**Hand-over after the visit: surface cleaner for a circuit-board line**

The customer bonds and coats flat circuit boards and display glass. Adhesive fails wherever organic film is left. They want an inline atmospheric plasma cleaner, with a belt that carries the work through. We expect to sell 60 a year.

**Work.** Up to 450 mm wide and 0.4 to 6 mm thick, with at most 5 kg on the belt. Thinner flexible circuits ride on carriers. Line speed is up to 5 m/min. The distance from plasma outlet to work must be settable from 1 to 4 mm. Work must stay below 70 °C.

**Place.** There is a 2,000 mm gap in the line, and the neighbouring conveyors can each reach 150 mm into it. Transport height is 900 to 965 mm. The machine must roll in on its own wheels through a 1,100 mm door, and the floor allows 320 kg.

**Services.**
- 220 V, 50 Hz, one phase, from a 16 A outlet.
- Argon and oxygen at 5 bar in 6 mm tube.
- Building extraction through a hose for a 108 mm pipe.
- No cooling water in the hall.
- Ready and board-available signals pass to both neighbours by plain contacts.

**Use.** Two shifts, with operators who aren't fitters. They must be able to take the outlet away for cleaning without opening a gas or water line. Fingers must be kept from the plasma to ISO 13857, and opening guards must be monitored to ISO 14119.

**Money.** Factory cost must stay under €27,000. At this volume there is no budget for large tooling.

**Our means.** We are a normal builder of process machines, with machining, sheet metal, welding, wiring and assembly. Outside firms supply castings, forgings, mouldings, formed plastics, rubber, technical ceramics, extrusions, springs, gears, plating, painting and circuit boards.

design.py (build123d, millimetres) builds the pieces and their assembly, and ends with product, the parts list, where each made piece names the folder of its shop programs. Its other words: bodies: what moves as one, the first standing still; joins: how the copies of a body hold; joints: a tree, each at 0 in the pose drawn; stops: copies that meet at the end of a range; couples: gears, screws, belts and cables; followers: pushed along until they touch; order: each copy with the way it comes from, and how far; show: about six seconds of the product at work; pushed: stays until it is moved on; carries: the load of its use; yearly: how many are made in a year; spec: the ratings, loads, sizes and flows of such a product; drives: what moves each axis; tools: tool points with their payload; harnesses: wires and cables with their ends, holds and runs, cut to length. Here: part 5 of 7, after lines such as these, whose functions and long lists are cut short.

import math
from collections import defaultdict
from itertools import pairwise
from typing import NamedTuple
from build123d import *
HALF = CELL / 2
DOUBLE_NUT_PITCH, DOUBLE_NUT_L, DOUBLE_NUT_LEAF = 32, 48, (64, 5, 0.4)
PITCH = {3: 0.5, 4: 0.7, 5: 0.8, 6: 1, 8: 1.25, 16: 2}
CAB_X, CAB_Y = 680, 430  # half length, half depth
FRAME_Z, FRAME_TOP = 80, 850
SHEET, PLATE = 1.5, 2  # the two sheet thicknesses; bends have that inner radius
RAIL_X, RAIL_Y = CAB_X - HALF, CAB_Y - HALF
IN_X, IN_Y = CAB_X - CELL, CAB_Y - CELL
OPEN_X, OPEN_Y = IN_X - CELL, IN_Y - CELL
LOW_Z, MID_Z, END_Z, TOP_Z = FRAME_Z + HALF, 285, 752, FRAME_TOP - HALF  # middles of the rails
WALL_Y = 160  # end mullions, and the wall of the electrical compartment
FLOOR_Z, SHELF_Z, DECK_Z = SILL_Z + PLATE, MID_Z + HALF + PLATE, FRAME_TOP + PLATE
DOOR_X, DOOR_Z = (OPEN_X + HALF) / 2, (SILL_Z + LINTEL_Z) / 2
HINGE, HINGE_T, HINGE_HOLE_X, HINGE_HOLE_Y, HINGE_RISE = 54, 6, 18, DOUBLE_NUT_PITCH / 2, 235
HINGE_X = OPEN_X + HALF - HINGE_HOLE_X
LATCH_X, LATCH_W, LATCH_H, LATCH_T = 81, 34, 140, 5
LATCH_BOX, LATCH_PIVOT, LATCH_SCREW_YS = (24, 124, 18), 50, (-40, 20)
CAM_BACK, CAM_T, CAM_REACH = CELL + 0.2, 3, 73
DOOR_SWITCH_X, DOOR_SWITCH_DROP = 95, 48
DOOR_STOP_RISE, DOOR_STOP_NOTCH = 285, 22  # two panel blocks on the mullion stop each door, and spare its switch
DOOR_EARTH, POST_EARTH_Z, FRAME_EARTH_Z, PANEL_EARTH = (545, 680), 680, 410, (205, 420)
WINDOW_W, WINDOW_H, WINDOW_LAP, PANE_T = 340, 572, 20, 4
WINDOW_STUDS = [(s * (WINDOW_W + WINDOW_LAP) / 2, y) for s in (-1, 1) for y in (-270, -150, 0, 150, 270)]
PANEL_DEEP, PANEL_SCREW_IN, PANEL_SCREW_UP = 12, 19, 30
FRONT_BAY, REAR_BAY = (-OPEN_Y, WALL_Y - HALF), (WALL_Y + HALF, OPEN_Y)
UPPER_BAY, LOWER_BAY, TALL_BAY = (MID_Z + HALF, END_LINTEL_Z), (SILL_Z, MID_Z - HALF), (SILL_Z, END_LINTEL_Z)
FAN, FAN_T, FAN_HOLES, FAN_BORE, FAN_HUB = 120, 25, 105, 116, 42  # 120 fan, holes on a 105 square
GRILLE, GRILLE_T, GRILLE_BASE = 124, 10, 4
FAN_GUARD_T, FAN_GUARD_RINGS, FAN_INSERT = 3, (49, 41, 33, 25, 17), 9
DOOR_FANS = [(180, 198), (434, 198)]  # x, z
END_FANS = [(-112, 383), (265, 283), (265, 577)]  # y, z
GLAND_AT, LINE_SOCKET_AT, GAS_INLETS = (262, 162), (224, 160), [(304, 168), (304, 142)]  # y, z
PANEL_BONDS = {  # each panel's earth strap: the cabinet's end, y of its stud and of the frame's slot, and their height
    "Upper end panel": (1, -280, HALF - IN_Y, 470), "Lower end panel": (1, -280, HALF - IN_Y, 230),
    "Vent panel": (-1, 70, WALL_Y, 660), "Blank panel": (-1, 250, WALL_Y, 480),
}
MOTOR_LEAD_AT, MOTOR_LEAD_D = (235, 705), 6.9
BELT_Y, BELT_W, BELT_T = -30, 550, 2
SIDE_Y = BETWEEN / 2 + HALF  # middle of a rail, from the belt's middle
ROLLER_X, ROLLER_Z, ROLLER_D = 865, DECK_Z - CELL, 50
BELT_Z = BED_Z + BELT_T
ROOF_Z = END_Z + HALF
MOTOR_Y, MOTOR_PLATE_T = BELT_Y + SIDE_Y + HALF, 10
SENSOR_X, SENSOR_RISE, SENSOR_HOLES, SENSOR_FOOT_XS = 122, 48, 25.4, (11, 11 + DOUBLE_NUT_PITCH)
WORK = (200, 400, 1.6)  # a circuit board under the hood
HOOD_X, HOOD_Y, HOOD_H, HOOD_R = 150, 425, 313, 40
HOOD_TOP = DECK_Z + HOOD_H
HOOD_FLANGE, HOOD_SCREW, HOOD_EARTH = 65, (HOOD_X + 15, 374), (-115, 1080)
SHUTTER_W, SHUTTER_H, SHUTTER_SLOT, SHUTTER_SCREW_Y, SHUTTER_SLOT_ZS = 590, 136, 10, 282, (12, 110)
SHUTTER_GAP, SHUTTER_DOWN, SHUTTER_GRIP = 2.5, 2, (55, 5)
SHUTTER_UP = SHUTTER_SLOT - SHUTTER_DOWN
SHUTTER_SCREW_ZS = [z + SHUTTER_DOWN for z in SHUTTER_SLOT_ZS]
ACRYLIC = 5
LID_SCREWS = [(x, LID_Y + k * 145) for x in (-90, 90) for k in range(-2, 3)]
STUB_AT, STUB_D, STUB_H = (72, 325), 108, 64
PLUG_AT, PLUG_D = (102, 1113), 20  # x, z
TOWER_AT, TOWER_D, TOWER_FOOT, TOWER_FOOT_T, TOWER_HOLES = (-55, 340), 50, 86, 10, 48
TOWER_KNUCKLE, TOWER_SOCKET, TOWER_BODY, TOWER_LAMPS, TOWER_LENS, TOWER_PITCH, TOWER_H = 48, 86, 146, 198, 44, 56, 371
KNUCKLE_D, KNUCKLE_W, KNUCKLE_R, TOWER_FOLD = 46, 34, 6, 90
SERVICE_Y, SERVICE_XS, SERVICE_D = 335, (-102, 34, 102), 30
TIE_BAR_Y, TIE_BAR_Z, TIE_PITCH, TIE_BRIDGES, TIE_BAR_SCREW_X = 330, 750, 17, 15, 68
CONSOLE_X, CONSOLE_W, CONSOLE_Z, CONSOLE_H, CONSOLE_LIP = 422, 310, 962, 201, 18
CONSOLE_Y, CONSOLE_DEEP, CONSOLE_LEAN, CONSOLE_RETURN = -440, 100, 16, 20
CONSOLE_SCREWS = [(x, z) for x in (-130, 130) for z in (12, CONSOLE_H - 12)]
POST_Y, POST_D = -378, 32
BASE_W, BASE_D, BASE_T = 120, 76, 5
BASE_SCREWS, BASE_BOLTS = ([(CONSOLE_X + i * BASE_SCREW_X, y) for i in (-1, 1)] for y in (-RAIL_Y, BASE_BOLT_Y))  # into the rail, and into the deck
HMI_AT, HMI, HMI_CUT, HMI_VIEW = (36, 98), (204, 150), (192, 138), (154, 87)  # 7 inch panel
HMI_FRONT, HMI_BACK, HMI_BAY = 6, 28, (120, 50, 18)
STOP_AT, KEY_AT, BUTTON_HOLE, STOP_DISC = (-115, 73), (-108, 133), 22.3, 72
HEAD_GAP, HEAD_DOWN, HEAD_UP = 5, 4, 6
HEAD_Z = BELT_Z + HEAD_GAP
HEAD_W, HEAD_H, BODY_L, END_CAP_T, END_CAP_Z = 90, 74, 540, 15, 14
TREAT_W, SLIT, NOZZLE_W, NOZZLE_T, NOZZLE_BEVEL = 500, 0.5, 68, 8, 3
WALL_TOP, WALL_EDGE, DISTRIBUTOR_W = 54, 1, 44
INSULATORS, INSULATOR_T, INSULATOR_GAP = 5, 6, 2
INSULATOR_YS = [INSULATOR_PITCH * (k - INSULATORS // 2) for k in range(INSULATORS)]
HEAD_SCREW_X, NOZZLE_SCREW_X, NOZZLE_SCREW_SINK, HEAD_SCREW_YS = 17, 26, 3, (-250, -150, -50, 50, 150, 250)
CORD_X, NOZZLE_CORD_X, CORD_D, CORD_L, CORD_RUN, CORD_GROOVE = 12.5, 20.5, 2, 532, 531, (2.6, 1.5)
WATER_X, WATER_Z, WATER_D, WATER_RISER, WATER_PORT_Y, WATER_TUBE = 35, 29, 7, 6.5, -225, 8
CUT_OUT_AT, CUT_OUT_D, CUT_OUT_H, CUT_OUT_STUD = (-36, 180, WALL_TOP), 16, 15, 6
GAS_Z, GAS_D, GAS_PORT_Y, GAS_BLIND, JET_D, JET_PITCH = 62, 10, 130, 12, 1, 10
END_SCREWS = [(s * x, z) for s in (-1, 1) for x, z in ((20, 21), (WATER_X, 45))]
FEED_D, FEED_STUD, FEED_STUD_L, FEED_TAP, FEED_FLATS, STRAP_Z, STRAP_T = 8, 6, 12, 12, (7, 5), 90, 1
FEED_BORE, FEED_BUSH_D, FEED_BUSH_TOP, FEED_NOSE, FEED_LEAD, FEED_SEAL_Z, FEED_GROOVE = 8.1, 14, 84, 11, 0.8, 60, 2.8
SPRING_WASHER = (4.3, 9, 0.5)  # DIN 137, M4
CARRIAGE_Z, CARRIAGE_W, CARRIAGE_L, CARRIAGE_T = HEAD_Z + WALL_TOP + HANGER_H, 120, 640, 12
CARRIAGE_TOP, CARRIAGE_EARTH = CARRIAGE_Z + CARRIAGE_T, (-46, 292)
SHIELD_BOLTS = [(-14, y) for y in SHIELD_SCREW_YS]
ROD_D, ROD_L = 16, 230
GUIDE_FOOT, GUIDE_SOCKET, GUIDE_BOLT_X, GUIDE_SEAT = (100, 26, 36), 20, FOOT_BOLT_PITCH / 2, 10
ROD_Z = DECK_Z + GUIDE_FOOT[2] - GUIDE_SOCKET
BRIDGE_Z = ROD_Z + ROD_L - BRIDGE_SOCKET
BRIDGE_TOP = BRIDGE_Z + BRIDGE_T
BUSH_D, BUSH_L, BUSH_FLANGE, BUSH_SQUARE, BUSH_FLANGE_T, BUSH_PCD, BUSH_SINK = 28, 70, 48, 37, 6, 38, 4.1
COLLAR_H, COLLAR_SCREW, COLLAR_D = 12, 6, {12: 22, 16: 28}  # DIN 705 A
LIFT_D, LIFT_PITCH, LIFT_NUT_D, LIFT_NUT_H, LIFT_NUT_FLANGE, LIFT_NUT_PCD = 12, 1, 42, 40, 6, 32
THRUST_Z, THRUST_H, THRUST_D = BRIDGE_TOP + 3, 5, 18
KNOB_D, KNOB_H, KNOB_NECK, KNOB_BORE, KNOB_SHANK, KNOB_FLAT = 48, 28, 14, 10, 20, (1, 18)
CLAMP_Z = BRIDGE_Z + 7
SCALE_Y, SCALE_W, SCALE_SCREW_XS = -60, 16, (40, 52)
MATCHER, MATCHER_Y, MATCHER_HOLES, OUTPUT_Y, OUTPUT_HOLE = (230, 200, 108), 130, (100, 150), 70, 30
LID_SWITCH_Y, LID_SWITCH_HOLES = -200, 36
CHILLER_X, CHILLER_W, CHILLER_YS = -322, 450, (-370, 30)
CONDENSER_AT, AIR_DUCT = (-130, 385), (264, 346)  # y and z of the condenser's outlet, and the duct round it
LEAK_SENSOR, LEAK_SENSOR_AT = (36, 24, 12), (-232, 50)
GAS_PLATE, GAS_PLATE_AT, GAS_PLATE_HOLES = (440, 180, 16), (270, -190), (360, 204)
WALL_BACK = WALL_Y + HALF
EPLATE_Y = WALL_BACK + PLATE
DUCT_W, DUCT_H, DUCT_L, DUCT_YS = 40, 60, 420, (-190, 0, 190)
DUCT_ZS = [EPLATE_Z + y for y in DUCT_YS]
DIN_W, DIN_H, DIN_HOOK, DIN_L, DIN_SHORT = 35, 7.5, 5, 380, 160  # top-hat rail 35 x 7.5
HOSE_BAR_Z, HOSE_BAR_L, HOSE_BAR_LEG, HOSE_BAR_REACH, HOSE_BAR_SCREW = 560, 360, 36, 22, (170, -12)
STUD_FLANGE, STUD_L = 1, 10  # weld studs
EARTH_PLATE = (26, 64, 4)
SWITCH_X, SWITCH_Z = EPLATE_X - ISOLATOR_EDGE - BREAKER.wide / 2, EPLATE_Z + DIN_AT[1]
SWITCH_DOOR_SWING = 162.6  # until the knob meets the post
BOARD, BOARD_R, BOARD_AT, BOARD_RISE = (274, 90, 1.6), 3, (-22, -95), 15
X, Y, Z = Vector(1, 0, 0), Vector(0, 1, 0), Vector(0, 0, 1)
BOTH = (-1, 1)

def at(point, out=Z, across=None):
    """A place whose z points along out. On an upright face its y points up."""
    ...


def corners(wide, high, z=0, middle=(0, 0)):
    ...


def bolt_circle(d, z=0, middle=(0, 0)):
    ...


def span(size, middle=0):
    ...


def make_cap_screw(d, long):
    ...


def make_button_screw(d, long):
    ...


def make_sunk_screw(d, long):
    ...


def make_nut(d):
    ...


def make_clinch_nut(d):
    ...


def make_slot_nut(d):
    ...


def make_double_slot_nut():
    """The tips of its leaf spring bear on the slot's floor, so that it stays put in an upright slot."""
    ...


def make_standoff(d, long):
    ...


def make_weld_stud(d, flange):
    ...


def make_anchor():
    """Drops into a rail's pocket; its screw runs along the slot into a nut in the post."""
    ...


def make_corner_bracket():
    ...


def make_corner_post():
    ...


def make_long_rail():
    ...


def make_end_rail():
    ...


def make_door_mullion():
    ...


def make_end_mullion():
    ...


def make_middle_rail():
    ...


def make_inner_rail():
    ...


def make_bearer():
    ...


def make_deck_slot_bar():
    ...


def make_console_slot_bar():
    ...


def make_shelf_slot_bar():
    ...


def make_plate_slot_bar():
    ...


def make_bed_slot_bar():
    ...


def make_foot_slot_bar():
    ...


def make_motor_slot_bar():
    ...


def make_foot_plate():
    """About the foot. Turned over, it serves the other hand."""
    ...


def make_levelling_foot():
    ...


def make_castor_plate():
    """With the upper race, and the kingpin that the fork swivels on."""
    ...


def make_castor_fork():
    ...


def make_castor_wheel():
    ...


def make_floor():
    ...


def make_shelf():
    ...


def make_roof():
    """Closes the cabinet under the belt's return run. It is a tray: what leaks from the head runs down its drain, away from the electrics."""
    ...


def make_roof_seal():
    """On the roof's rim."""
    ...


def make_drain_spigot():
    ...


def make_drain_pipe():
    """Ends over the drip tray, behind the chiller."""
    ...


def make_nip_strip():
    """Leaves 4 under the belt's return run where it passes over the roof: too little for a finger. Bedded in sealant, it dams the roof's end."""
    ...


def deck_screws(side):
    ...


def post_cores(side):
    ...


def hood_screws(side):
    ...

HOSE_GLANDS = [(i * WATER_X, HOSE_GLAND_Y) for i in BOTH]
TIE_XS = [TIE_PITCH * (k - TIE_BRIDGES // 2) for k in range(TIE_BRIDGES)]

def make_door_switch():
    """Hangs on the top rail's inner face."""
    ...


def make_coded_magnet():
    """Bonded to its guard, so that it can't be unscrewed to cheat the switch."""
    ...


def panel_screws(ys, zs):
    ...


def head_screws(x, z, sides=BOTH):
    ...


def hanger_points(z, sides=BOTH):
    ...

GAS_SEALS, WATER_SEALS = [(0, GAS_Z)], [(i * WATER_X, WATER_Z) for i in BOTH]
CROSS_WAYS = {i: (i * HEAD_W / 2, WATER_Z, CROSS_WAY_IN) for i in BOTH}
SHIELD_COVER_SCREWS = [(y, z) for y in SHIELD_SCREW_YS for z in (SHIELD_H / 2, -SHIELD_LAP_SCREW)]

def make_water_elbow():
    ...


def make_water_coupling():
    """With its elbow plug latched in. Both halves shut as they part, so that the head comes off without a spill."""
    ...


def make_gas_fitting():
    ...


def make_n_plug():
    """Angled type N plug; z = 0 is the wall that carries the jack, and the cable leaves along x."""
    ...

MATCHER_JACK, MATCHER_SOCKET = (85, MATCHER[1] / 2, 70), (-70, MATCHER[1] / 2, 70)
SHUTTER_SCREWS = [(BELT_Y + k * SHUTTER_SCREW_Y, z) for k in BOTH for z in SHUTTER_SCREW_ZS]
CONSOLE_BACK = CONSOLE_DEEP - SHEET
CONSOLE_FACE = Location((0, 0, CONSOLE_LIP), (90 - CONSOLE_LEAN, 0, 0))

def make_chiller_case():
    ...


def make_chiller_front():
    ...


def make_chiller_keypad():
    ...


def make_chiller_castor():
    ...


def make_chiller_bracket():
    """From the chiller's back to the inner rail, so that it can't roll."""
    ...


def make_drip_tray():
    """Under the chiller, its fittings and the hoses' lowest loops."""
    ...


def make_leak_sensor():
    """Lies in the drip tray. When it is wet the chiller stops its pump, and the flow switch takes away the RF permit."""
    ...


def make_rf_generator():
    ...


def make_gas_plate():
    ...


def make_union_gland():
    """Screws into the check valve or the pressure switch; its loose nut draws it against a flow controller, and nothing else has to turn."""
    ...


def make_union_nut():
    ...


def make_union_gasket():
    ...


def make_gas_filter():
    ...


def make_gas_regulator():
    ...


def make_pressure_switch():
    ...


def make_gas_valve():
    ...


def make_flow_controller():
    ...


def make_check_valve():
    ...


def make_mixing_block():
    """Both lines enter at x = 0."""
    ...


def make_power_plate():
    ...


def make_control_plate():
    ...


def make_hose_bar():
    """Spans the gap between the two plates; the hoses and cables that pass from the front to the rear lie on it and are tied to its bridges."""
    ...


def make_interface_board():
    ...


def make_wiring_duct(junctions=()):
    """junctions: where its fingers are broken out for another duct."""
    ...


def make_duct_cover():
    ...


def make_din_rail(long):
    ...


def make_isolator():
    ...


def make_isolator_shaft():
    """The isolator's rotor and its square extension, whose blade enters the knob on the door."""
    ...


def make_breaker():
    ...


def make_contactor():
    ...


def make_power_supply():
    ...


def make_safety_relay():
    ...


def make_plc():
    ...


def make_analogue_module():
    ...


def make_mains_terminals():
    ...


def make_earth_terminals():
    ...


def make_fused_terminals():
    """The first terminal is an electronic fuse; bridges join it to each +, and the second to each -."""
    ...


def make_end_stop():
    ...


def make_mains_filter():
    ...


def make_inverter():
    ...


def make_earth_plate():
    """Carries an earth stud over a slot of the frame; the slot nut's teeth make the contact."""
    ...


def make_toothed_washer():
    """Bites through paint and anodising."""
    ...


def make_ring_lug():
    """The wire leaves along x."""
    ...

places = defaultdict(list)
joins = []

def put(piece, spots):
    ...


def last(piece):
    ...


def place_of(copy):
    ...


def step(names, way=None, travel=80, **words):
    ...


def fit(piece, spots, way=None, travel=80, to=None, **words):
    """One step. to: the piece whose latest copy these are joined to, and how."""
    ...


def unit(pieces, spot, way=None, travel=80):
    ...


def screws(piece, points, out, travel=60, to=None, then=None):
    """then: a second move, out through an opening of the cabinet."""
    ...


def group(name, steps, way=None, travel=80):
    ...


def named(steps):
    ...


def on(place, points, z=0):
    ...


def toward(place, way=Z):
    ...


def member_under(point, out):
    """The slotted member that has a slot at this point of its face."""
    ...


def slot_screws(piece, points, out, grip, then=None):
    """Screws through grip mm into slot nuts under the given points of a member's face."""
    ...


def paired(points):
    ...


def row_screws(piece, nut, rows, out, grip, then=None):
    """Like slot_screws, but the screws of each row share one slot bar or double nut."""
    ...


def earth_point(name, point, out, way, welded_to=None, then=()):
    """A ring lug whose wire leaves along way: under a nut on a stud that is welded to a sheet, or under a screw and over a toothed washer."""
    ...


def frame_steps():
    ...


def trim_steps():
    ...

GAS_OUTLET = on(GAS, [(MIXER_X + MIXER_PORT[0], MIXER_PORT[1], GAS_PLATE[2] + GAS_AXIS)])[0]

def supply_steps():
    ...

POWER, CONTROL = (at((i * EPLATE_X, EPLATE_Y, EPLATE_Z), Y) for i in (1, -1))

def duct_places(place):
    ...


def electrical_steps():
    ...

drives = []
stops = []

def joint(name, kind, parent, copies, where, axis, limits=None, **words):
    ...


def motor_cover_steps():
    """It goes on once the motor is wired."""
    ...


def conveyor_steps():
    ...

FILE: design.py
def deck_steps():
    top, slot = Location((0, 0, FRAME_TOP)), Location((0, MOTOR_Y, ROLLER_Z - HALF))
    steps = [fit("Tie bar", slot, path=[Y * 8, Z * 130]), slot_screws("Button screw M5x12", on(slot, [(i * TIE_BAR_SCREW_X, 0) for i in BOTH]), Y, PLATE)]
    for k, piece in ((-1, "Front deck"), (1, "Rear deck")):
        if k < 0:
            steps += group("front deck", [fit(piece, top), screws("Clinch nut M6", on(top, BASE_BOLTS), -Z, 10, (piece, "press")),
                                          screws("Clinch nut M5", on(top, hood_screws(k)), -Z, 10, (piece, "press")),
                                          screws("Hose gland", on(top, HOSE_GLANDS, PLATE), Z), screws("Gland nut", on(top, HOSE_GLANDS), -Z)], Z, 100)
        else:
            steps += group("rear deck", [fit(piece, top), screws("Clinch nut M5", on(top, hood_screws(k)), -Z, 10, (piece, "press"))], Z, 100)
        steps += [row_screws("Button screw M5x12", nut, [row], Z, PLATE)
                  for nut, row in zip(("Deck slot bar", "Deck slot bar" if k > 0 else "Console slot bar"), paired(on(top, deck_screws(k))))]
        steps += [screws("Button screw M8x16", on(top, post_cores(k), PLATE), Z)]
    return steps + [screws("Service grommet", [(x, SERVICE_Y, DECK_Z) for x in SERVICE_XS], Z)]


HEAD = Location((0, BELT_Y, HEAD_Z))
CARRIAGE = Location((0, BELT_Y, CARRIAGE_Z))
MATCHER_PLACE = Location((0, BELT_Y + MATCHER_Y, CARRIAGE_TOP))
MATCHER_PLUG = MATCHER_PLACE * at(MATCHER_JACK, Y, -Z)
HEAD_WATER = [HEAD * Location((i * WATER_X, WATER_PORT_Y, WALL_TOP), -90) for i in BOTH]  # in, out
CUT_OUT = HEAD * Location(CUT_OUT_AT, 180)
HEAD_GAS = {k: HEAD * at((0, k * GAS_PORT_Y, HEAD_H), Z, -X) for k in BOTH}


def head_steps():
    def cords(x, z, way):
        return fit("Seal cord", [HEAD * at((i * x, 0, z - way.Z * CORD_GROOVE[1] / 2), Y) for i in BOTH], way, 20)

    # Insulators and electrode are bedded in heat-conducting silicone adhesive; bush and rod locate the electrode before it sets.
    # The potting is poured under vacuum and topped up in air; the dielectric is laid on it wet, from one long edge.
    steps = [fit("Electrode wall", HEAD), fit("Expansion tape", HEAD, X, to=("Electrode wall", "glue")),
             fit("Insulator", [HEAD * Pos(Y=y) for y in INSULATOR_YS], X, to=("Electrode wall", "glue")),
             fit("Electrode", HEAD, X), fit("Feed bush", HEAD, Z, to=("Electrode wall", "press")), fit("Feed rod", HEAD, Z),
             fit("Potting", HEAD, in_place="poured"), fit("Dielectric", HEAD, X)]
    joins.extend(["Electrode-1", f"Insulator-{k + 1}", "glue"] for k in range(INSULATORS))
    joins.extend(["Potting-1", insert, "overmould"] for insert in ("Electrode wall-1", "Electrode-1", "Dielectric-1"))
    steps += [fit("O-ring", HEAD * Pos(Z=FEED_SEAL_Z), Z), fit("Head wall", HEAD, X),
              cords(CORD_X, WALL_TOP, Z), fit("Gas distributor", HEAD, Z), screws("Cap screw M4x25", on(HEAD, head_screws(HEAD_SCREW_X, HEAD_H - 5)), Z),
              cords(NOZZLE_CORD_X, NOZZLE_T, -Z), fit("Nozzle plate", HEAD, -Z),
              screws("Cap screw M4x50", on(HEAD, head_screws(NOZZLE_SCREW_X, WALL_TOP - NOZZLE_SCREW_SINK)), Z, 80)]
    for k, piece, seals in ((-1, "Head end cap", GAS_SEALS), (1, "Water end cap", GAS_SEALS + WATER_SEALS)):
        cap = HEAD * at((0, k * BODY_L / 2, 0), k * Y)
        sealed = [fit(piece, cap), fit("O-ring", [at(p, k * Y) for p in on(cap, seals, CORD_GROOVE[1] / 2)], -k * Y, 20)]
        sealed += [fit("Way plug", cap * at(mouth, i * X), toward(cap, i * X)) for i, mouth in CROSS_WAYS.items() if k > 0]
        steps += [*group(piece.lower(), sealed, k * Y), screws("Cap screw M5x20", on(cap, END_SCREWS, END_CAP_T - 5), k * Y)]
    strap = HEAD * Pos(Z=STRAP_Z)
    return steps + [fit("Water coupling", HEAD_WATER, Z), fit("Cut-out", CUT_OUT, Z), fit("Gas elbow", HEAD_GAS[-1], Z), fit("Gas tee", HEAD_GAS[1], Z),
                    screws("Hanger", on(HEAD, hanger_points(WALL_TOP)), Z), fit("RF strap", strap, Z), fit("Spring washer", strap * Pos(Z=STRAP_T), Z),
                    fit("Cap screw M4x12", strap * Pos(Z=STRAP_T + SPRING_WASHER[2]), Z)]


def stage_steps():
    rods = [(0, BELT_Y + k * SIDE_Y) for k in BOTH]

    def collars(z):
        return [screws("Stop collar", on(Location(), rods, z), Z, ROD_L),
                screws("Set screw M6x6", [(ROD_D / 2 + 6, y, z + COLLAR_H / 2) for _, y in rods], X, 20)]

    steps = []
    for _, y in rods:
        guide = [fit("Guide foot", Location((0, y, DECK_Z))), fit("Guide rod", Location((0, y, ROD_Z)), Z), screws("Cap screw M6x20", [(0, y, DECK_Z + 7)], -Z)]
        steps += [*group(f"guide {len(places['Guide rod'])}", guide, Z),
                  row_screws("Cap screw M8x20", "Foot slot bar", [[(i * GUIDE_BOLT_X, y, DECK_Z) for i in BOTH]], Z, GUIDE_SEAT)]
    steps += collars(CARRIAGE_TOP + BUSH_FLANGE_T - BUSH_L - HEAD_DOWN - COLLAR_H)
    top, shield = CARRIAGE * Location((0, 0, CARRIAGE_T)), HEAD * Location((0, 0, HEAD_H))
    lid = shield * at((DISTRIBUTOR_W / 2, 0, 0), X)
    carriage = [fit("Carriage", CARRIAGE), fit("Ball bush", [at((*rod, CARRIAGE_TOP), -Z) for rod in rods], Z),
                screws("Cap screw M4x12", [p for rod in rods for p in bolt_circle(BUSH_PCD, CARRIAGE_TOP + BUSH_FLANGE_T - BUSH_SINK, rod)], Z),
                fit("Lift nut", top, Z), screws("Cap screw M4x16", on(top, bolt_circle(LIFT_NUT_PCD, LIFT_NUT_FLANGE)), Z),
                fit("Height scale", top * Location((0, SCALE_Y)), Z), screws("Button screw M4x8", on(top, [(x, SCALE_Y, SHEET) for x in SCALE_SCREW_XS]), Z),
                *earth_point("carriage", on(top, [CARRIAGE_EARTH])[0], Z, -X),
                fit("RF shield", shield, -Z), screws("Cap screw M4x16", on(top, SHIELD_BOLTS[1:], -5), Z),
                fit("Matcher", MATCHER_PLACE, Z), screws("Cap screw M5x20", on(CARRIAGE, corners(*MATCHER_HOLES, middle=(0, MATCHER_Y))), -Z),
                fit("N plug", MATCHER_PLUG, Y),
                # The head goes in last, as it does in service: along the belt, under the raised carriage.
                {"group": "plasma head", "steps": head_steps()}, step(["@plasma head"], path=[Z * (1 - HEAD_GAP - HEAD_UP), X * 200]),
                screws("Cap screw M6x16", on(top, hanger_points(-7)), Z, 140), screws("Cap screw M4x55", on(top, SHIELD_BOLTS[:1], -5), Z),
                fit("Nut M5", HEAD * at((0, OUTPUT_Y, STRAP_Z), -Z), path=[[0, 0, -9], [120, 0, 0]]),
                fit("RF shield cover", lid, path=[X * 10, Z * -6, X * 90]), screws("Button screw M4x8", on(lid, SHIELD_COVER_SCREWS, SHEET), X)]
    steps += group("carriage", carriage, Z, 280) + collars(CARRIAGE_TOP + BUSH_FLANGE_T + HEAD_UP)
    axis = Location((0, BELT_Y))
    collar_z, knob_z = BRIDGE_Z - COLLAR_H - 0.1, THRUST_Z + THRUST_H
    spindle = [fit("Lift screw", axis * Pos(Z=THRUST_Z), Z, 150), fit("Screw collar", axis * Pos(Z=collar_z), -Z, 130),
               screws("Set screw M6x6", on(axis, [(LIFT_D / 2 + 6, 0, collar_z + COLLAR_H / 2)]), X), fit("Height knob", axis * Pos(Z=knob_z), Z),
               screws("Set screw M4x6", on(axis, [(KNOB_BORE / 2 + 5, 0, knob_z + KNOB_NECK / 2)]), X)]
    bridge = [fit("Bridge", axis * Pos(Z=BRIDGE_Z)), fit("Thrust bush", axis * Pos(Z=BRIDGE_TOP), Z, to=("Bridge", "press")), *spindle,
              screws("Clamp screw", on(axis, [(LIFT_D / 2 + 30, 0, CLAMP_Z)]), X), fit("Lid switch", axis * Location((0, LID_SWITCH_Y, BRIDGE_TOP)), Z),
              screws("Button screw M4x10", on(axis, [(0, y, BRIDGE_TOP + PLATE) for y in span(LID_SWITCH_HOLES, LID_SWITCH_Y)]), Z), *tie_steps("Bridge")]
    steps += [*group("bridge", bridge, Z, 150), screws("Cap screw M6x20", on(Location(), rods, BRIDGE_TOP - 5), Z)]

    turns = 360 / LIFT_PITCH
    joint("height clamp", "screw", "frame", ["Clamp screw-1"], (0, BELT_Y, CLAMP_Z), X, [0, 20 * 360], pitch=PITCH[6], comes_out=True)
    joint("height knob", "hinge", "frame", named(spindle), (0, BELT_Y, THRUST_Z), -Z, [-HEAD_DOWN * turns, HEAD_UP * turns], after={"height clamp": 180},
          holds_by=["Clamp screw-1", "Lift screw-1"])
    joint("head", "slide", "frame", named(carriage), (0, BELT_Y, CARRIAGE_Z), Z, [-HEAD_DOWN, HEAD_UP])
    stops.extend([{"joint": "head", "at": -HEAD_DOWN, "between": ["Ball bush-1", "Stop collar-1"]},
                  {"joint": "head", "at": HEAD_UP, "between": ["Ball bush-1", "Stop collar-3"]}])
    return steps


def sensor_steps():
    steps = []
    for i, piece in ((-1, "Entry bracket"), (1, "Exit bracket")):
        foot = Location((i * SENSOR_X, BELT_Y + SIDE_Y, DECK_Z))
        sensor = foot * at((0, -SIDE_Y, SENSOR_RISE), i * X)
        eye = [fit(piece, foot), fit("Part sensor", sensor, i * X), screws("Cap screw M3x16", on(sensor, [(x, 0, 10.8) for x in span(SENSOR_HOLES)]), i * X),
               screws("Nut M3", on(sensor, [(x, 0, -PLATE) for x in span(SENSOR_HOLES)]), -i * X)]
        steps += [*group(piece.lower(), eye, Z),
                  row_screws("Button screw M5x12", "Double slot nut", [on(foot, [(-i * x, y) for x in SENSOR_FOOT_XS]) for y in (0, -2 * SIDE_Y)], Z, PLATE)]
    return steps


def hood_steps():
    hood, tower = Location((0, 0, DECK_Z)), Location((*TOWER_AT, HOOD_TOP))
    press, weld = ("Hood wrapper", "press"), ("Hood wrapper", "weld")  # TIG, ground flush
    feet, from_below = hood_screws(-1) + hood_screws(1), Vector(0, -200, -320)
    wrapper = fit("Hood wrapper", hood)
    stud, *ring_lug = earth_point("hood", (HOOD_EARTH[0], HOOD_Y - SHEET, HOOD_EARTH[1]), -Y, -Z, "Hood wrapper")
    exhaust, guard_holes = at((*STUB_AT, HOOD_TOP - SHEET - STUD_FLANGE), -Z), corners(FAN_HOLES, FAN_HOLES)
    steps = [wrapper, stud, screws("Weld stud", on(exhaust, guard_holes, -STUD_FLANGE), -Z, 20, weld),  # by capacitor discharge
             screws("Clinch nut M4", on(hood, LID_SCREWS + corners(TOWER_HOLES, TOWER_HOLES, middle=TOWER_AT), HOOD_H - SHEET), -Z, 10, press),
             *[s for i in BOTH for s in (
                 fit("Hood side", hood * at((i * (HOOD_X - SHEET / 2), 0, 0), X), i * X, to=weld),
                 fit("Hood lug", [hood * Location((i * HOOD_X, k * HOOD_SCREW[1], 0), 90 - i * 90) for k in BOTH], i * X, to=("Hood side", "weld")))],
             fit("Exhaust stub", Location((*STUB_AT, HOOD_TOP)), Z, to=weld),
             screws("Hole plug", [(PLUG_AT[0], -HOOD_Y, PLUG_AT[1])], -Y, to=("Hood wrapper", "snap")), *ring_lug,
             *tie_steps("Hood side", "Hood wrapper", then=[from_below]),
             fit("Air flow switch", exhaust, path=[Z * -60, from_below]), screws("Nut M4", on(exhaust, guard_holes, FAN_GUARD_T), -Z, then=from_below)]
    for i, name in ((-1, "entry shutter"), (1, "exit shutter")):
        inside = HOOD_X - SHEET - ACRYLIC
        shutter = [fit("Shutter", hood * at((i * (inside + ACRYLIC / 2), 0, 0), X), -Z, 140),
                   fit("Shutter bar", [hood * at((i * inside, y, sum(SHUTTER_SCREW_ZS) / 2), -i * X) for y in span(2 * SHUTTER_SCREW_Y, BELT_Y)], -Z, 140),
                   screws("Button screw M4x12", on(hood, [(i * HOOD_X, y, z) for y, z in SHUTTER_SCREWS]), i * X)]
        pair = [last("Button screw M4x12"), f"Hood side-{len(places['Shutter'])}"]  # all four screws clamp, and are slackened to set it
        joint(name, "slide", "frame", named(shutter), (i * HOOD_X, BELT_Y, DECK_Z), Z, [-SHUTTER_DOWN, SHUTTER_UP], holds_by=pair)
        stops.extend([{"joint": name, "at": -SHUTTER_DOWN, "between": [last("Shutter"), "Conveyor rail-1"]}, {"joint": name, "at": SHUTTER_UP, "between": pair}])
        steps += shutter
    light = put("Tower knuckle", tower) + put("Tower pole", tower * Pos(Z=TOWER_SOCKET - 14)) + put("Tower body", tower)
    light += [put(f"Tower {colour} lens", tower * Pos(Z=TOWER_LAMPS + k * TOWER_PITCH))[0] for k, colour in enumerate(("green", "amber", "red"))]
    steps += [step(put("Tower foot", tower) + light, Z), screws("Button screw M4x16", on(tower, corners(TOWER_HOLES, TOWER_HOLES, TOWER_FOOT_T)), Z)]
    joint("light tower", "hinge", "frame", light, tower.position + Z * TOWER_KNUCKLE, -Y, [0, TOWER_FOLD],  # it lies down away from the exhaust stub
          holds_by=["Tower knuckle-1", "Tower foot-1"])
    lid = [fit("Hood lid", Location((0, 0, HOOD_TOP))), screws("Coded magnet", [(0, BELT_Y + LID_SWITCH_Y, HOOD_TOP)], -Z, to=("Hood lid", "glue"))]
    return [*group("hood", steps, Z, 340), screws("Button screw M5x8", on(hood, feet, PLATE), Z),
            *group("lid", lid, Z), screws("Button screw M4x10", on(hood, LID_SCREWS, HOOD_H + ACRYLIC), Z)]


CONSOLE = Location((CONSOLE_X, CONSOLE_Y, CONSOLE_Z))
SCREEN, STOP, KEY_SWITCH = (CONSOLE * CONSOLE_FACE * Location(p) for p in (HMI_AT, STOP_AT, KEY_AT))


def console_steps():
    out, weld = toward(SCREEN), ("Console shell", "weld")  # TIG, ground flush
    back = CONSOLE * at((0, CONSOLE_BACK, 0), Y)
    steps = [fit("Console shell", CONSOLE), screws("Clinch nut M4", on(back, CONSOLE_SCREWS, -SHEET), -Y, 10, ("Console shell", "press")),
             fit("Console sole", CONSOLE * Pos(Z=SHEET), X, CONSOLE_W, weld),
             *[fit("Console side", CONSOLE * at((i * (CONSOLE_W - SHEET) / 2, 0, 0), X), i * X, to=weld) for i in BOTH],
             fit("Console post", Location((CONSOLE_X, POST_Y, DECK_Z + BASE_T)), -Z, to=("Console sole", "weld")),
             fit("Console base", Location((CONSOLE_X, -IN_Y, DECK_Z)), -Z, to=("Console post", "weld")),
             unit(["Touch panel", "Touch screen"], SCREEN, out), fit("Touch panel clamp", [SCREEN, SCREEN * Rot(0, 0, 180)], -out, 70),
             screws("Button screw M4x8", on(SCREEN, corners(HMI_CUT[0] - 24, 80, -HMI_BACK - SHEET)), -out),
             fit("Stop disc", STOP, out), unit(["Stop body", "Stop head"], STOP * Pos(Z=1), out),
             step(put("Key switch body", KEY_SWITCH) + put("Key switch lock", KEY_SWITCH * Rot(0, 0, 45)), out),
             screws("Panel nut M22", [on(p, [(0, 0, -SHEET)])[0] for p in (STOP, KEY_SWITCH)], -out, 90),
             fit("Stop contacts", STOP * Pos(Z=1), -out), fit("Key switch contacts", KEY_SWITCH, -out)]
    joins.extend([["Touch screen-1", "Touch panel-1", "glue"], ["Key switch contacts-1", "Key switch body-1", "snap"]])
    joint("emergency stop", "slide", "frame", ["Stop head-1"], STOP.position, -out, [0, 5], holds_by=["Stop head-1", "Stop body-1"])
    joint("key switch", "hinge", "frame", ["Key switch lock-1"], KEY_SWITCH.position, -out, [0, 90], holds_by=["Key switch lock-1", "Key switch body-1"])
    return [*group("console", steps, Z), screws("Button screw M6x16", on(Location(), BASE_SCREWS + BASE_BOLTS, DECK_Z + BASE_T), Z),
            fit("Console back", back, Y), screws("Button screw M4x6", on(back, CONSOLE_SCREWS, SHEET), Y)]


def fan_steps(place, draws_in):
    """Filter grille outside the sheet at place, fan and finger guard inside."""
    out, inside = toward(place), -SHEET - FAN_T
    fan = place * (Pos(Z=inside) if draws_in else at((0, 0, -SHEET), -Z))
    spots = corners(FAN_HOLES, FAN_HOLES)
    return [fit("Grille base", place, out), unit(["Fan frame", "Fan rotor"], fan, -out), screws("Sunk screw M4x12", on(place, spots, GRILLE_BASE), out),
            fit("Fan guard", place * at((0, 0, inside), -Z), -out), screws("Button screw M4x10", on(place, spots, inside - FAN_GUARD_T), -out),
            fit("Filter mat", place, out), fit("Grille cover", place, out)]


def fan_joints(steps, parent):
    for rotor in [c for c in named(steps) if c.startswith("Fan rotor")]:
        number = rotor.rpartition("-")[2]
        place = place_of(rotor)
        joint("fan " + number, "hinge", parent, [rotor], place.position, toward(place))
        drives.append({"joint": "fan " + number, "by": ["Fan frame-" + number, rotor], "rated": 0.008, "peak": 0.016, "speed": 13800})


MAIN_SWITCH = at((SWITCH_X, CAB_Y, SWITCH_Z), Y)


def panel_block(foot, out, inward):
    turned_in = fit("Panel block", at(foot, out, inward), path=[inward * 20, out * 60], turn={"at": foot, "axis": inward, "angle": 90})
    joins.append([last("Panel block"), member_under(foot, inward), "clamp"])
    return turned_in


def door_steps(piece, name, i, k):
    out, hand = k * Y, -i * k
    blocks = [panel_block((i * HALF, k * RAIL_Y, DOOR_Z + n * DOOR_STOP_RISE), out, i * X) for n in BOTH]
    place = at((i * DOOR_X, k * CAB_Y, DOOR_Z), out)
    handed = Rot(0, 0, 0 if hand > 0 else 180)
    latch = place * Location((hand * (LATCH_X - DOOR_X), 0))
    pivot = latch * Location((0, LATCH_PIVOT))
    hinges = [place * Location((hand * (HINGE_X - DOOR_X), n * HINGE_RISE)) * handed for n in BOTH]

    def hinge_holes(side, z):
        return [p for hinge in hinges for p in on(hinge, [(side * HINGE_HOLE_X, n * HINGE_HOLE_Y, z) for n in BOTH])]

    steps = [fit(piece, place), screws("Clinch nut M5", hinge_holes(-1, -SHEET), -out, 30, (piece, "press")),
             *earth_point(name, (i * DOOR_EARTH[0], k * (CAB_Y - SHEET), DOOR_EARTH[1]), -out, -Z, piece),
             screws("Coded magnet", [(i * DOOR_SWITCH_X, k * (CAB_Y - SHEET), TOP_Z - DOOR_SWITCH_DROP)], -out, to=(piece, "glue"))]
    if piece == "Window door":
        steps += [fit("Window stud", [at(p, -out) for p in on(place, WINDOW_STUDS)], out, 20, (piece, "press")),
                  fit("Window pane", place * Pos(Z=-SHEET - PANE_T), -out),
                  screws("Nut M4", on(place, WINDOW_STUDS, -SHEET - PANE_T), -out)]
    if piece == "Fan door":
        steps += [s for x, z in DOOR_FANS for s in fan_steps(at((x, k * CAB_Y, z), out), True)] + tie_steps(piece)
    if piece == "Switch door":
        steps += [unit(["Switch plate", "Switch knob"], MAIN_SWITCH, out), screws("Panel nut M22", on(MAIN_SWITCH, [(0, 0, -SHEET)]), -out)]
    steps += [step(put("Latch body", latch) + put("Latch lock", latch) + put("Latch spindle", pivot) + put("Latch handle", pivot), out),
              fit("Latch clamp", latch, -out), screws("Button screw M4x10", on(latch, [(0, y, -LATCH_BOX[2] - PLATE) for y in LATCH_SCREW_YS]), -out),
              *[unit(["Hinge frame leaf", "Hinge door leaf"], hinge, out) for hinge in hinges],
              screws("Sunk screw M5x16", hinge_holes(-1, HINGE_T), out)]
    cam = [fit("Latch cam", pivot * Pos(Z=-CAM_BACK) * handed, path=[out * -62, -k * X * 800]),
           screws("Button screw M5x8", on(pivot, [(0, 0, -CAM_BACK - CAM_T)]), -out, then=-k * X * 800)]

    swing, meeting = 180, [last("Hinge door leaf"), last("Hinge frame leaf")]
    if piece == "Switch door":
        swing, meeting = SWITCH_DOOR_SWING, ["Switch knob-1", last("Corner post")]
    joint(name, "hinge", "frame", [c for c in named(steps) if "frame leaf" not in c], on(hinges[0], [(0, 0, HINGE_T)])[0], hand * Z, [0, swing],
          after={name + " handle": 35, name + " latch": 90})
    joint(name + " latch", "hinge", name, [last("Latch spindle"), *named(cam)], pivot.position, hand * out, [0, 90], after={name + " handle": 35},
          holds_by=[last("Latch spindle"), last("Latch body")])
    joint(name + " handle", "hinge", name + " latch", [last("Latch handle")], on(pivot, [(0, 0, LATCH_T)])[0], toward(place, -X), [0, 35],
          holds_by=[last("Latch handle"), last("Latch spindle")])
    stops.extend([{"joint": name, "at": 0, "between": [last(piece), last("Panel block")]},
                  {"joint": name, "at": swing, "between": meeting}])
    fan_joints(steps, name)
    return [*blocks, *group(name, steps, out), row_screws("Sunk screw M5x16", "Double slot nut", paired(hinge_holes(1, 0)), out, HINGE_T), *cam]

def panel_steps(piece, i, ys, zs, fans=()):
    out = i * X
    blocks = [panel_block((i * RAIL_X, y, z), out, inward) for y, inward in zip(ys, (Y, -Y)) for z in (zs[0] + PANEL_SCREW_UP, zs[1] - PANEL_SCREW_UP)]
    steps = [fit(piece, at((i * CAB_X, sum(ys) / 2, sum(zs) / 2), out))]
    if piece == "Inlet panel":
        steps += earth_point("inlet panel", (CAB_X - SHEET, *PANEL_EARTH), -out, -Z, piece)
    if piece == "Vent panel":
        duct = at((SHEET - CAB_X, *CONDENSER_AT), X)
        steps += [fit("Air duct half", duct * Rot(0, 0, turn), X, 150, (piece, "weld")) for turn in (0, 180)]  # TIG, stitched
    if piece in PANEL_BONDS:
        _, y, _, z = PANEL_BONDS[piece]
        steps += earth_point(piece.lower(), (i * (CAB_X - SHEET), y, z), -out, -Z, piece)
    steps += [s for y, z in fans for s in fan_steps(at((i * CAB_X, y, z), out), False)]
    if piece == "Blank panel":
        steps += [screws("Line socket", [(-CAB_X, *LINE_SOCKET_AT)], out), screws("Panel nut M16", [(SHEET - CAB_X, *LINE_SOCKET_AT)], -out)]
    if piece == "Inlet panel":
        for part, nut, spots in (("Cable gland", "Panel nut M20", [GLAND_AT]), ("Line socket", "Panel nut M16", [LINE_SOCKET_AT]),
                                 ("Gas bulkhead", "Panel nut M14", GAS_INLETS), ("Motor gland", "Gland nut", [MOTOR_LEAD_AT])):
            steps += [screws(part, [(CAB_X, y, z) for y, z in spots], out), screws(nut, [(CAB_X - SHEET, y, z) for y, z in spots], -out)]
    steps += tie_steps(piece)
    fan_joints(steps, "frame")
    return [*blocks, *group(piece.lower(), steps, out, 150 if piece == "Vent panel" else 60),
            screws("Button screw M5x12", [(i * CAB_X, y, z) for y, z in panel_screws(ys, zs)], out)]


def bonding_steps():
    points = {"frame": (IN_X, IN_Y - HALF, FRAME_EARTH_Z)} | {name + " post": (i * IN_X, k * (IN_Y - HALF), POST_EARTH_Z) for name, (_, i, k) in DOORS.items()}
    points |= {piece.lower() + " post": (i * IN_X, y, z) for piece, (i, _, y, z) in PANEL_BONDS.items()}
    through_bay = {piece.lower() + " post": [Y * (stud - slot), X * i * 120] for piece, (i, stud, slot, _) in PANEL_BONDS.items()}
    steps = []
    for name, point in points.items():
        out, then = X * -math.copysign(1, point[0]), through_bay.get(name, [])
        plate = fit("Earth plate", at(point, out))
        stud, *ring_lug = earth_point(name, Vector(point) + out * EARTH_PLATE[2], out, -Z, "Earth plate", then)
        row = [Vector(point) + Z * z for z in span(DOUBLE_NUT_PITCH)]
        steps += [{"group": name + " earth", "steps": [plate, step(stud["put"], out, 20)]}, step([f"@{name} earth"], path=[out * 20, *then]),
                  row_screws("Sunk screw M5x12", "Double slot nut", [row], out, EARTH_PLATE[2]), *ring_lug]
    return steps


DOORS = {"left door": ("Window door", -1, -1), "right door": ("Fan door", 1, -1), "left rear door": ("Rear door", -1, 1),
         "right rear door": ("Switch door", 1, 1)}
UNDER_SHELF = MID_Z + HALF


def tie_row(name, host, out, along, points):
    return {f"{name} {k + 1}": (host, point, out, along) for k, point in enumerate(points)}


GAS_TIE_YS, GAS_RISER_X = range(240, -181, -140), 84.5
TIES = {  # the copy that a tie mount sticks on, its place, the face's normal and the way of the line
    **tie_row("door", "Fan door-1", Y, X, [(x, SHEET - CAB_Y, 290) for x in (250, 375, 500)]),
    **tie_row("floor", "Floor-1", Z, Y, [(OPEN_X, y, FLOOR_Z) for y in range(-160, 101, 130)]),
    "corner": ("Floor-1", (560, -290, FLOOR_Z), Z, Y),
    **tie_row("argon", "Floor-1", Z, Y, [(566, y, FLOOR_Z) for y in GAS_TIE_YS]),
    **tie_row("oxygen", "Floor-1", Z, Y, [(522, y, FLOOR_Z) for y in GAS_TIE_YS[:-1]]),
    "inlet": ("Floor-1", (580, GAS_INLETS[1][0], FLOOR_Z), Z, X),
    **tie_row("gas", "Floor-1", Z, Y, [(GAS_OUTLET.X, 5, FLOOR_Z), (GAS_RISER_X, 135, FLOOR_Z)]),
    "rail gas": ("Inner rail-2", (GAS_RISER_X, WALL_BACK, MID_Z), Y, Z),
    "bar gas": ("Hose bar-1", (62, WALL_BACK, HOSE_BAR_Z - HALF), Y, Z),
    "motor": ("End mullion-2", (IN_X, WALL_Y, 560), -X, Z),
    "mullion": ("End mullion-2", (IN_X, WALL_Y, 355), -X, Y),
    "socket tie": ("End mullion-2", (IN_X, WALL_Y, 200), -X, Z),
    "end fan": ("Upper end panel-1", (CAB_X - SHEET, 35, END_FANS[0][1]), -X, Y),
    "lower fan": ("Inlet panel-1", (CAB_X - SHEET, END_FANS[1][0], 390), -X, Z),
    "upper fan": ("Inlet panel-1", (CAB_X - SHEET, END_FANS[2][0], 470), -X, Z),
    "duct tie": ("Wiring duct-1", (560, EPLATE_Y + PLATE, DUCT_ZS[0]), Y, X),
    "earth tie": ("Inlet panel-1", (CAB_X - SHEET, 305, 366), -X, Y),
    "mains": ("Inner rail-2", (625, WALL_BACK, MID_Z - 5), Y, Z),
    **tie_row("plate", "Power plate-1", Y, X, [(x, EPLATE_Y, 287) for x in (500, 380)]),
    **tie_row("cord", "Shelf-1", Z, X, [(x, 125, SHELF_Z) for x in (150, 275, 400)]),
    "rail top": ("Inner rail-2", (-80, WALL_Y, MID_Z + HALF), Z, X - Y),
    "shelf corner": ("Shelf-1", (25, 110, SHELF_Z), Z, X),
    "generator tie": ("Shelf-1", (120, 90, SHELF_Z), Z, X),
    "chiller rail": ("Inner rail-2", (-36, WALL_Y + 5, MID_Z + HALF), Z, X),
    "chiller tie": ("Control plate-1", (-135, WALL_BACK, 370), -Y, Z),
    "water 1": ("Chiller case-1", (CHILLER_X + CHILLER_W / 2, -245, 645), X, 2 * Y - Z),
    "water 2": ("Chiller case-1", (CHILLER_X + CHILLER_W / 2, -100, 580), X, 2 * Y - Z),
    "water 3": ("Chiller case-1", (CHILLER_X + CHILLER_W / 2, 5, 450), X, -Z),
    "leak tie": ("Chiller case-1", (LEAK_SENSOR_AT[0], CHILLER_YS[1], 240), Y, Z),
    "upstream": ("Inner rail-2", (-620, WALL_BACK, MID_Z - 5), Y, Z),
    **tie_row("hood", "Hood side-1", X, Z, [(SHEET - HOOD_X, SERVICE_Y, z) for z in (935, 1070)]),
    "hood top": ("Hood wrapper-1", (-115, TOWER_AT[1], HOOD_TOP - SHEET), -Z, X),
    "exhaust tie": ("Hood wrapper-1", (-8, STUB_AT[1], HOOD_TOP - SHEET), -Z, X),
    "hood earth": ("Hood wrapper-1", (HOOD_EARTH[0], HOOD_Y - SHEET, 1020), -Y, Z),
    **tie_row("bridge", "Bridge-1", Z, Y, [(0, y, BRIDGE_TOP) for y in (240, 135, 30)]),
    "lid tie": ("Bridge-1", (0, -90, BRIDGE_TOP), Z, Y),
    "chase": ("Inner rail-2", (-50, WALL_BACK, MID_Z), Y, X - Z),
    "under rail": ("Inner rail-2", (25, WALL_Y, MID_Z - HALF), -Z, X - Y),
    **tie_row("line", "Inner rail-2", -Z, X, [(x, WALL_Y, MID_Z - HALF) for x in range(140, 531, 130)]),
    **tie_row("shelf", "Shelf-1", -Z, Y, [(48, y, UNDER_SHELF) for y in (35, -55, -145)]),
    **tie_row("valves", "Shelf-1", -Z, X, [(x, GAS_PLATE_AT[1], UNDER_SHELF) for x in (130, 255)]),
    **tie_row("roof", "Roof-1", -Z, Y, [(-50, y, ROOF_Z) for y in (70, -70, -210)]),
    **tie_row("front", "Roof-1", -Z, X, [(x, -285, ROOF_Z) for x in (55, 190, 325)]),
    "switch tie": ("Roof-1", (-75, -270, ROOF_Z), -Z, Y),
    "link": ("Inner rail-3", (0, WALL_BACK, END_Z), Y, X),
    "lintel": ("Inner rail-3", (-60, WALL_Y, END_Z - HALF), -Z, Y),
    "rear": ("Door mullion-2", (0, IN_Y, 710), -Y, Z),
    **tie_row("deck", "Rear deck-1", Z, X, [(x, 305, DECK_Z) for x in (0, 68)]),
}
BRIDGES = {  # likewise, where a tie goes straight round a bar's bridge or a duct's finger
    **tie_row("bar", "Tie bar-1", Y, Z, [(x, TIE_BAR_Y, TIE_BAR_Z) for x in TIE_XS]),
    **tie_row("hose bar", "Hose bar-1", Z, Y, [(x, WALL_BACK - HOSE_BAR_REACH, HOSE_BAR_Z) for x in TIE_XS]),
    "finger": ("Wiring duct-1", (297, EPLATE_Y + 50, DUCT_ZS[0] - DUCT_W / 2), -Z, Y - X),
}
tie_mounts = {}


def tie_steps(*which, then=()):
    """which: the mounts' names, or the pieces that they stick on."""
    steps = []
    for name, (host, point, out, along) in TIES.items():
        if name not in tie_mounts and {name, host.rpartition("-")[0]} & set(which):
            steps.append(fit("Tie mount", at(point, out, along), path=[out * 20, *then]))
            tie_mounts[name] = last("Tie mount")
            joins.append([tie_mounts[name], host, "glue"])
    return steps


order = frame_steps() + supply_steps() + electrical_steps() + bonding_steps()
order += tie_steps("link", then=[Vector(60, 0, -40), Y * 240])
order += tie_steps("chiller tie", "under rail", then=[X * 80, Y * 320])
order += tie_steps("leak tie", then=[Y * 400]) + tie_steps("Chiller case", then=[Y * -500])
order += tie_steps("Floor", "Inner rail", "Power plate", "Wiring duct", "Hose bar", "Shelf", "Roof", "Door mullion")
order += tie_steps("End mullion", then=[Y * 100, X * 120])
order += conveyor_steps() + deck_steps() + tie_steps("Rear deck") + stage_steps() + sensor_steps() + hood_steps() + console_steps()
order += [s for name, (piece, i, k) in DOORS.items() if k < 0 for s in door_steps(piece, name, i, k)]
order += panel_steps("Upper end panel", 1, FRONT_BAY, UPPER_BAY, END_FANS[:1]) + panel_steps("Lower end panel", 1, FRONT_BAY, LOWER_BAY)
order += panel_steps("Inlet panel", 1, REAR_BAY, TALL_BAY, END_FANS[1:]) + motor_cover_steps() + panel_steps("Vent panel", -1, FRONT_BAY, TALL_BAY)
order += [fit("Duct cover", duct_places(POWER) + duct_places(CONTROL), Y)]
order += [s for name, (piece, i, k) in DOORS.items() if k > 0 for s in door_steps(piece, name, i, k)]
order += panel_steps("Blank panel", -1, REAR_BAY, TALL_BAY) + trim_steps() + [fit("Work board", Location((0, BELT_Y, BELT_Z)), -X, 1020)]

FEED = ROLLER_X - WORK[0] / 2
FEED_RATIO = math.pi * (ROLLER_D + BELT_T) / 360  # mm of belt for a degree of the roller
joint("feed", "slide", "frame", ["Work board-1"], (0, BELT_Y, BELT_Z), X, [-FEED, FEED], loose=True)  # the belt carries it by friction
joint("main switch", "hinge", "right rear door", ["Switch knob-1"], MAIN_SWITCH.position, -Y, [0, 90], holds_by=["Switch knob-1", "Switch plate-1"])
joint("isolator", "hinge", "frame", ["Isolator shaft-1"], MAIN_SWITCH.position, -Y, [0, 90], holds_by=["Isolator shaft-1", "Isolator-1"])


def copies(piece, shape):
    return [place * shape for place in places[piece]]


if __name__ == "__main__":
    assembly = Compound(children=[
        *copies("Long rail", make_long_rail()),  # Long rail
        *copies("Corner post", make_corner_post()),  # Corner post
        *copies("Anchor", make_anchor()),  # Anchor
        *copies("Cap screw M8x30", make_cap_screw(8, 30)),  # Cap screw M8x30
        *copies("Slot nut M8", make_slot_nut(8)),  # Slot nut M8
        *copies("End rail", make_end_rail()),  # End rail
        *copies("Foot plate", make_foot_plate()),  # Foot plate
        *copies("Castor plate", make_castor_plate()),  # Castor plate
        *copies("Castor fork", make_castor_fork()),  # Castor fork
        *copies("Castor wheel", make_castor_wheel()),  # Castor wheel
        *copies("Button screw M6x12", make_button_screw(6, 12)),  # Button screw M6x12
        *copies("Levelling foot", make_levelling_foot()),  # Levelling foot
        *copies("Nut M16", make_nut(16)),  # Nut M16
        *copies("Cap screw M8x20", make_cap_screw(8, 20)),  # Cap screw M8x20
        *copies("Inner rail", make_inner_rail()),  # Inner rail
        *copies("Corner bracket", make_corner_bracket()),  # Corner bracket
        *copies("Button screw M8x16", make_button_screw(8, 16)),  # Button screw M8x16
        *copies("Bearer", make_bearer()),  # Bearer
        *copies("Floor", make_floor()),  # Floor
        *copies("Slot nut M5", make_slot_nut(5)),  # Slot nut M5
        *copies("Double slot nut", make_double_slot_nut()),  # Double slot nut
        *copies("Deck slot bar", make_deck_slot_bar()),  # Deck slot bar
        *copies("Console slot bar", make_console_slot_bar()),  # Console slot bar
        *copies("Shelf slot bar", make_shelf_slot_bar()),  # Shelf slot bar
        *copies("Plate slot bar", make_plate_slot_bar()),  # Plate slot bar
        *copies("Bed slot bar", make_bed_slot_bar()),  # Bed slot bar
        *copies("Foot slot bar", make_foot_slot_bar()),  # Foot slot bar
        *copies("Motor slot bar", make_motor_slot_bar()),  # Motor slot bar
        *copies("Button screw M8x25", make_button_screw(8, 25)),  # Button screw M8x25
        *copies("Button screw M5x12", make_button_screw(5, 12)),  # Button screw M5x12
        *copies("Door mullion", make_door_mullion()),  # Door mullion
        *copies("End mullion", make_end_mullion()),  # End mullion
        *copies("Cap screw M8x45", make_cap_screw(8, 45)),  # Cap screw M8x45
        *copies("Middle rail", make_middle_rail()),  # Middle rail
        *copies("Shelf", make_shelf()),  # Shelf
        *copies("Clinch nut M5", make_clinch_nut(5)),  # Clinch nut M5
        *copies("Clinch nut M3", make_clinch_nut(3)),  # Clinch nut M3
        *copies("Chiller case", make_chiller_case()),  # Chiller case
        *copies("Chiller front", make_chiller_front()),  # Chiller front
        *copies("Chiller keypad", make_chiller_keypad()),  # Chiller keypad
        *copies("Chiller castor", make_chiller_castor()),  # Chiller castor
        *copies("Chiller bracket", make_chiller_bracket()),  # Chiller bracket
        *copies("Drip tray", make_drip_tray()),  # Drip tray
        *copies("Leak sensor", make_leak_sensor()),  # Leak sensor
        *copies("Water elbow", make_water_elbow()),  # Water elbow
        *copies("Water coupling", make_water_coupling()),  # Water coupling
        *copies("Mixing block", make_mixing_block()),  # Mixing block
        *copies("Gas fitting", make_gas_fitting()),  # Gas fitting
        *copies("Check valve", make_check_valve()),  # Check valve
        *copies("Union gland", make_union_gland()),  # Union gland
        *copies("Union nut", make_union_nut()),  # Union nut
        *copies("Union gasket", make_union_gasket()),  # Union gasket
        *copies("Argon flow controller", make_flow_controller()),  # Argon flow controller
        *copies("Oxygen flow controller", make_flow_controller()),  # Oxygen flow controller
        *copies("Gas valve", make_gas_valve()),  # Gas valve
        *copies("Pressure switch", make_pressure_switch()),  # Pressure switch
        *copies("Gas regulator", make_gas_regulator()),  # Gas regulator
        *copies("Gas filter", make_gas_filter()),  # Gas filter
        *copies("Gas plate", make_gas_plate()),  # Gas plate
        *copies("Button screw M4x8", make_button_screw(4, 8)),  # Button screw M4x8
        *copies("Button screw M4x6", make_button_screw(4, 6)),  # Button screw M4x6
        *copies("RF generator", make_rf_generator()),  # RF generator
        *copies("Button screw M5x8", make_button_screw(5, 8)),  # Button screw M5x8
        *copies("N plug", make_n_plug()),  # N plug
        *copies("Power plate", make_power_plate()),  # Power plate
        *copies("Wiring duct", make_wiring_duct()),  # Wiring duct
        *copies("Riser duct", make_wiring_duct(DUCT_YS)),  # Riser duct
        *copies("Device rail", make_din_rail(DIN_L)),  # Device rail
        *copies("Terminal rail", make_din_rail(DIN_SHORT)),  # Terminal rail
        *copies("Mains terminals", make_mains_terminals()),  # Mains terminals
        *copies("Earth terminals", make_earth_terminals()),  # Earth terminals
        *copies("Fused terminals", make_fused_terminals()),  # Fused terminals
        *copies("Fan terminals", make_fused_terminals()),  # Fan terminals
        *copies("End stop", make_end_stop()),  # End stop
        *copies("Earth stud", make_weld_stud(5, 12)),  # Earth stud
        *copies("Toothed washer", make_toothed_washer()),  # Toothed washer
        *copies("Earth plate", make_earth_plate()),  # Earth plate
        *copies("Sunk screw M5x12", make_sunk_screw(5, 12)),  # Sunk screw M5x12
        *copies("Ring lug", make_ring_lug()),  # Ring lug
        *copies("Isolator", make_isolator()),  # Isolator
        *copies("Isolator shaft", make_isolator_shaft()),  # Isolator shaft
        *copies("Main breaker", make_breaker()),  # Main breaker
        *copies("Branch breaker", make_breaker()),  # Branch breaker
        *copies("Contactor", make_contactor()),  # Contactor
        *copies("Power supply", make_power_supply()),  # Power supply
        *copies("Mains filter", make_mains_filter()),  # Mains filter
        *copies("Inverter", make_inverter()),  # Inverter
        *copies("Duct cover", make_duct_cover()),  # Duct cover
        *copies("Control plate", make_control_plate()),  # Control plate
        *copies("Safety relay", make_safety_relay()),  # Safety relay
        *copies("PLC", make_plc()),  # PLC
        *copies("Analogue module", make_analogue_module()),  # Analogue module
        *copies("Standoff M3x15", make_standoff(3, BOARD_RISE)),  # Standoff M3x15
        *copies("Interface board", make_interface_board()),  # Interface board
        *copies("Button screw M3x6", make_button_screw(3, 6)),  # Button screw M3x6
        *copies("Hose bar", make_hose_bar()),  # Hose bar
        *copies("Door switch", make_door_switch()),  # Door switch
        *copies("Coded magnet", make_coded_magnet()),  # Coded magnet
        *copies("Roof", make_roof()),  # Roof
        *copies("Roof seal", make_roof_seal()),  # Roof seal
        *copies("Drain spigot", make_drain_spigot()),  # Drain spigot
        *copies("Drain pipe", make_drain_pipe()),  # Drain pipe
        *copies("Nip strip", make_nip_strip()),  # Nip strip
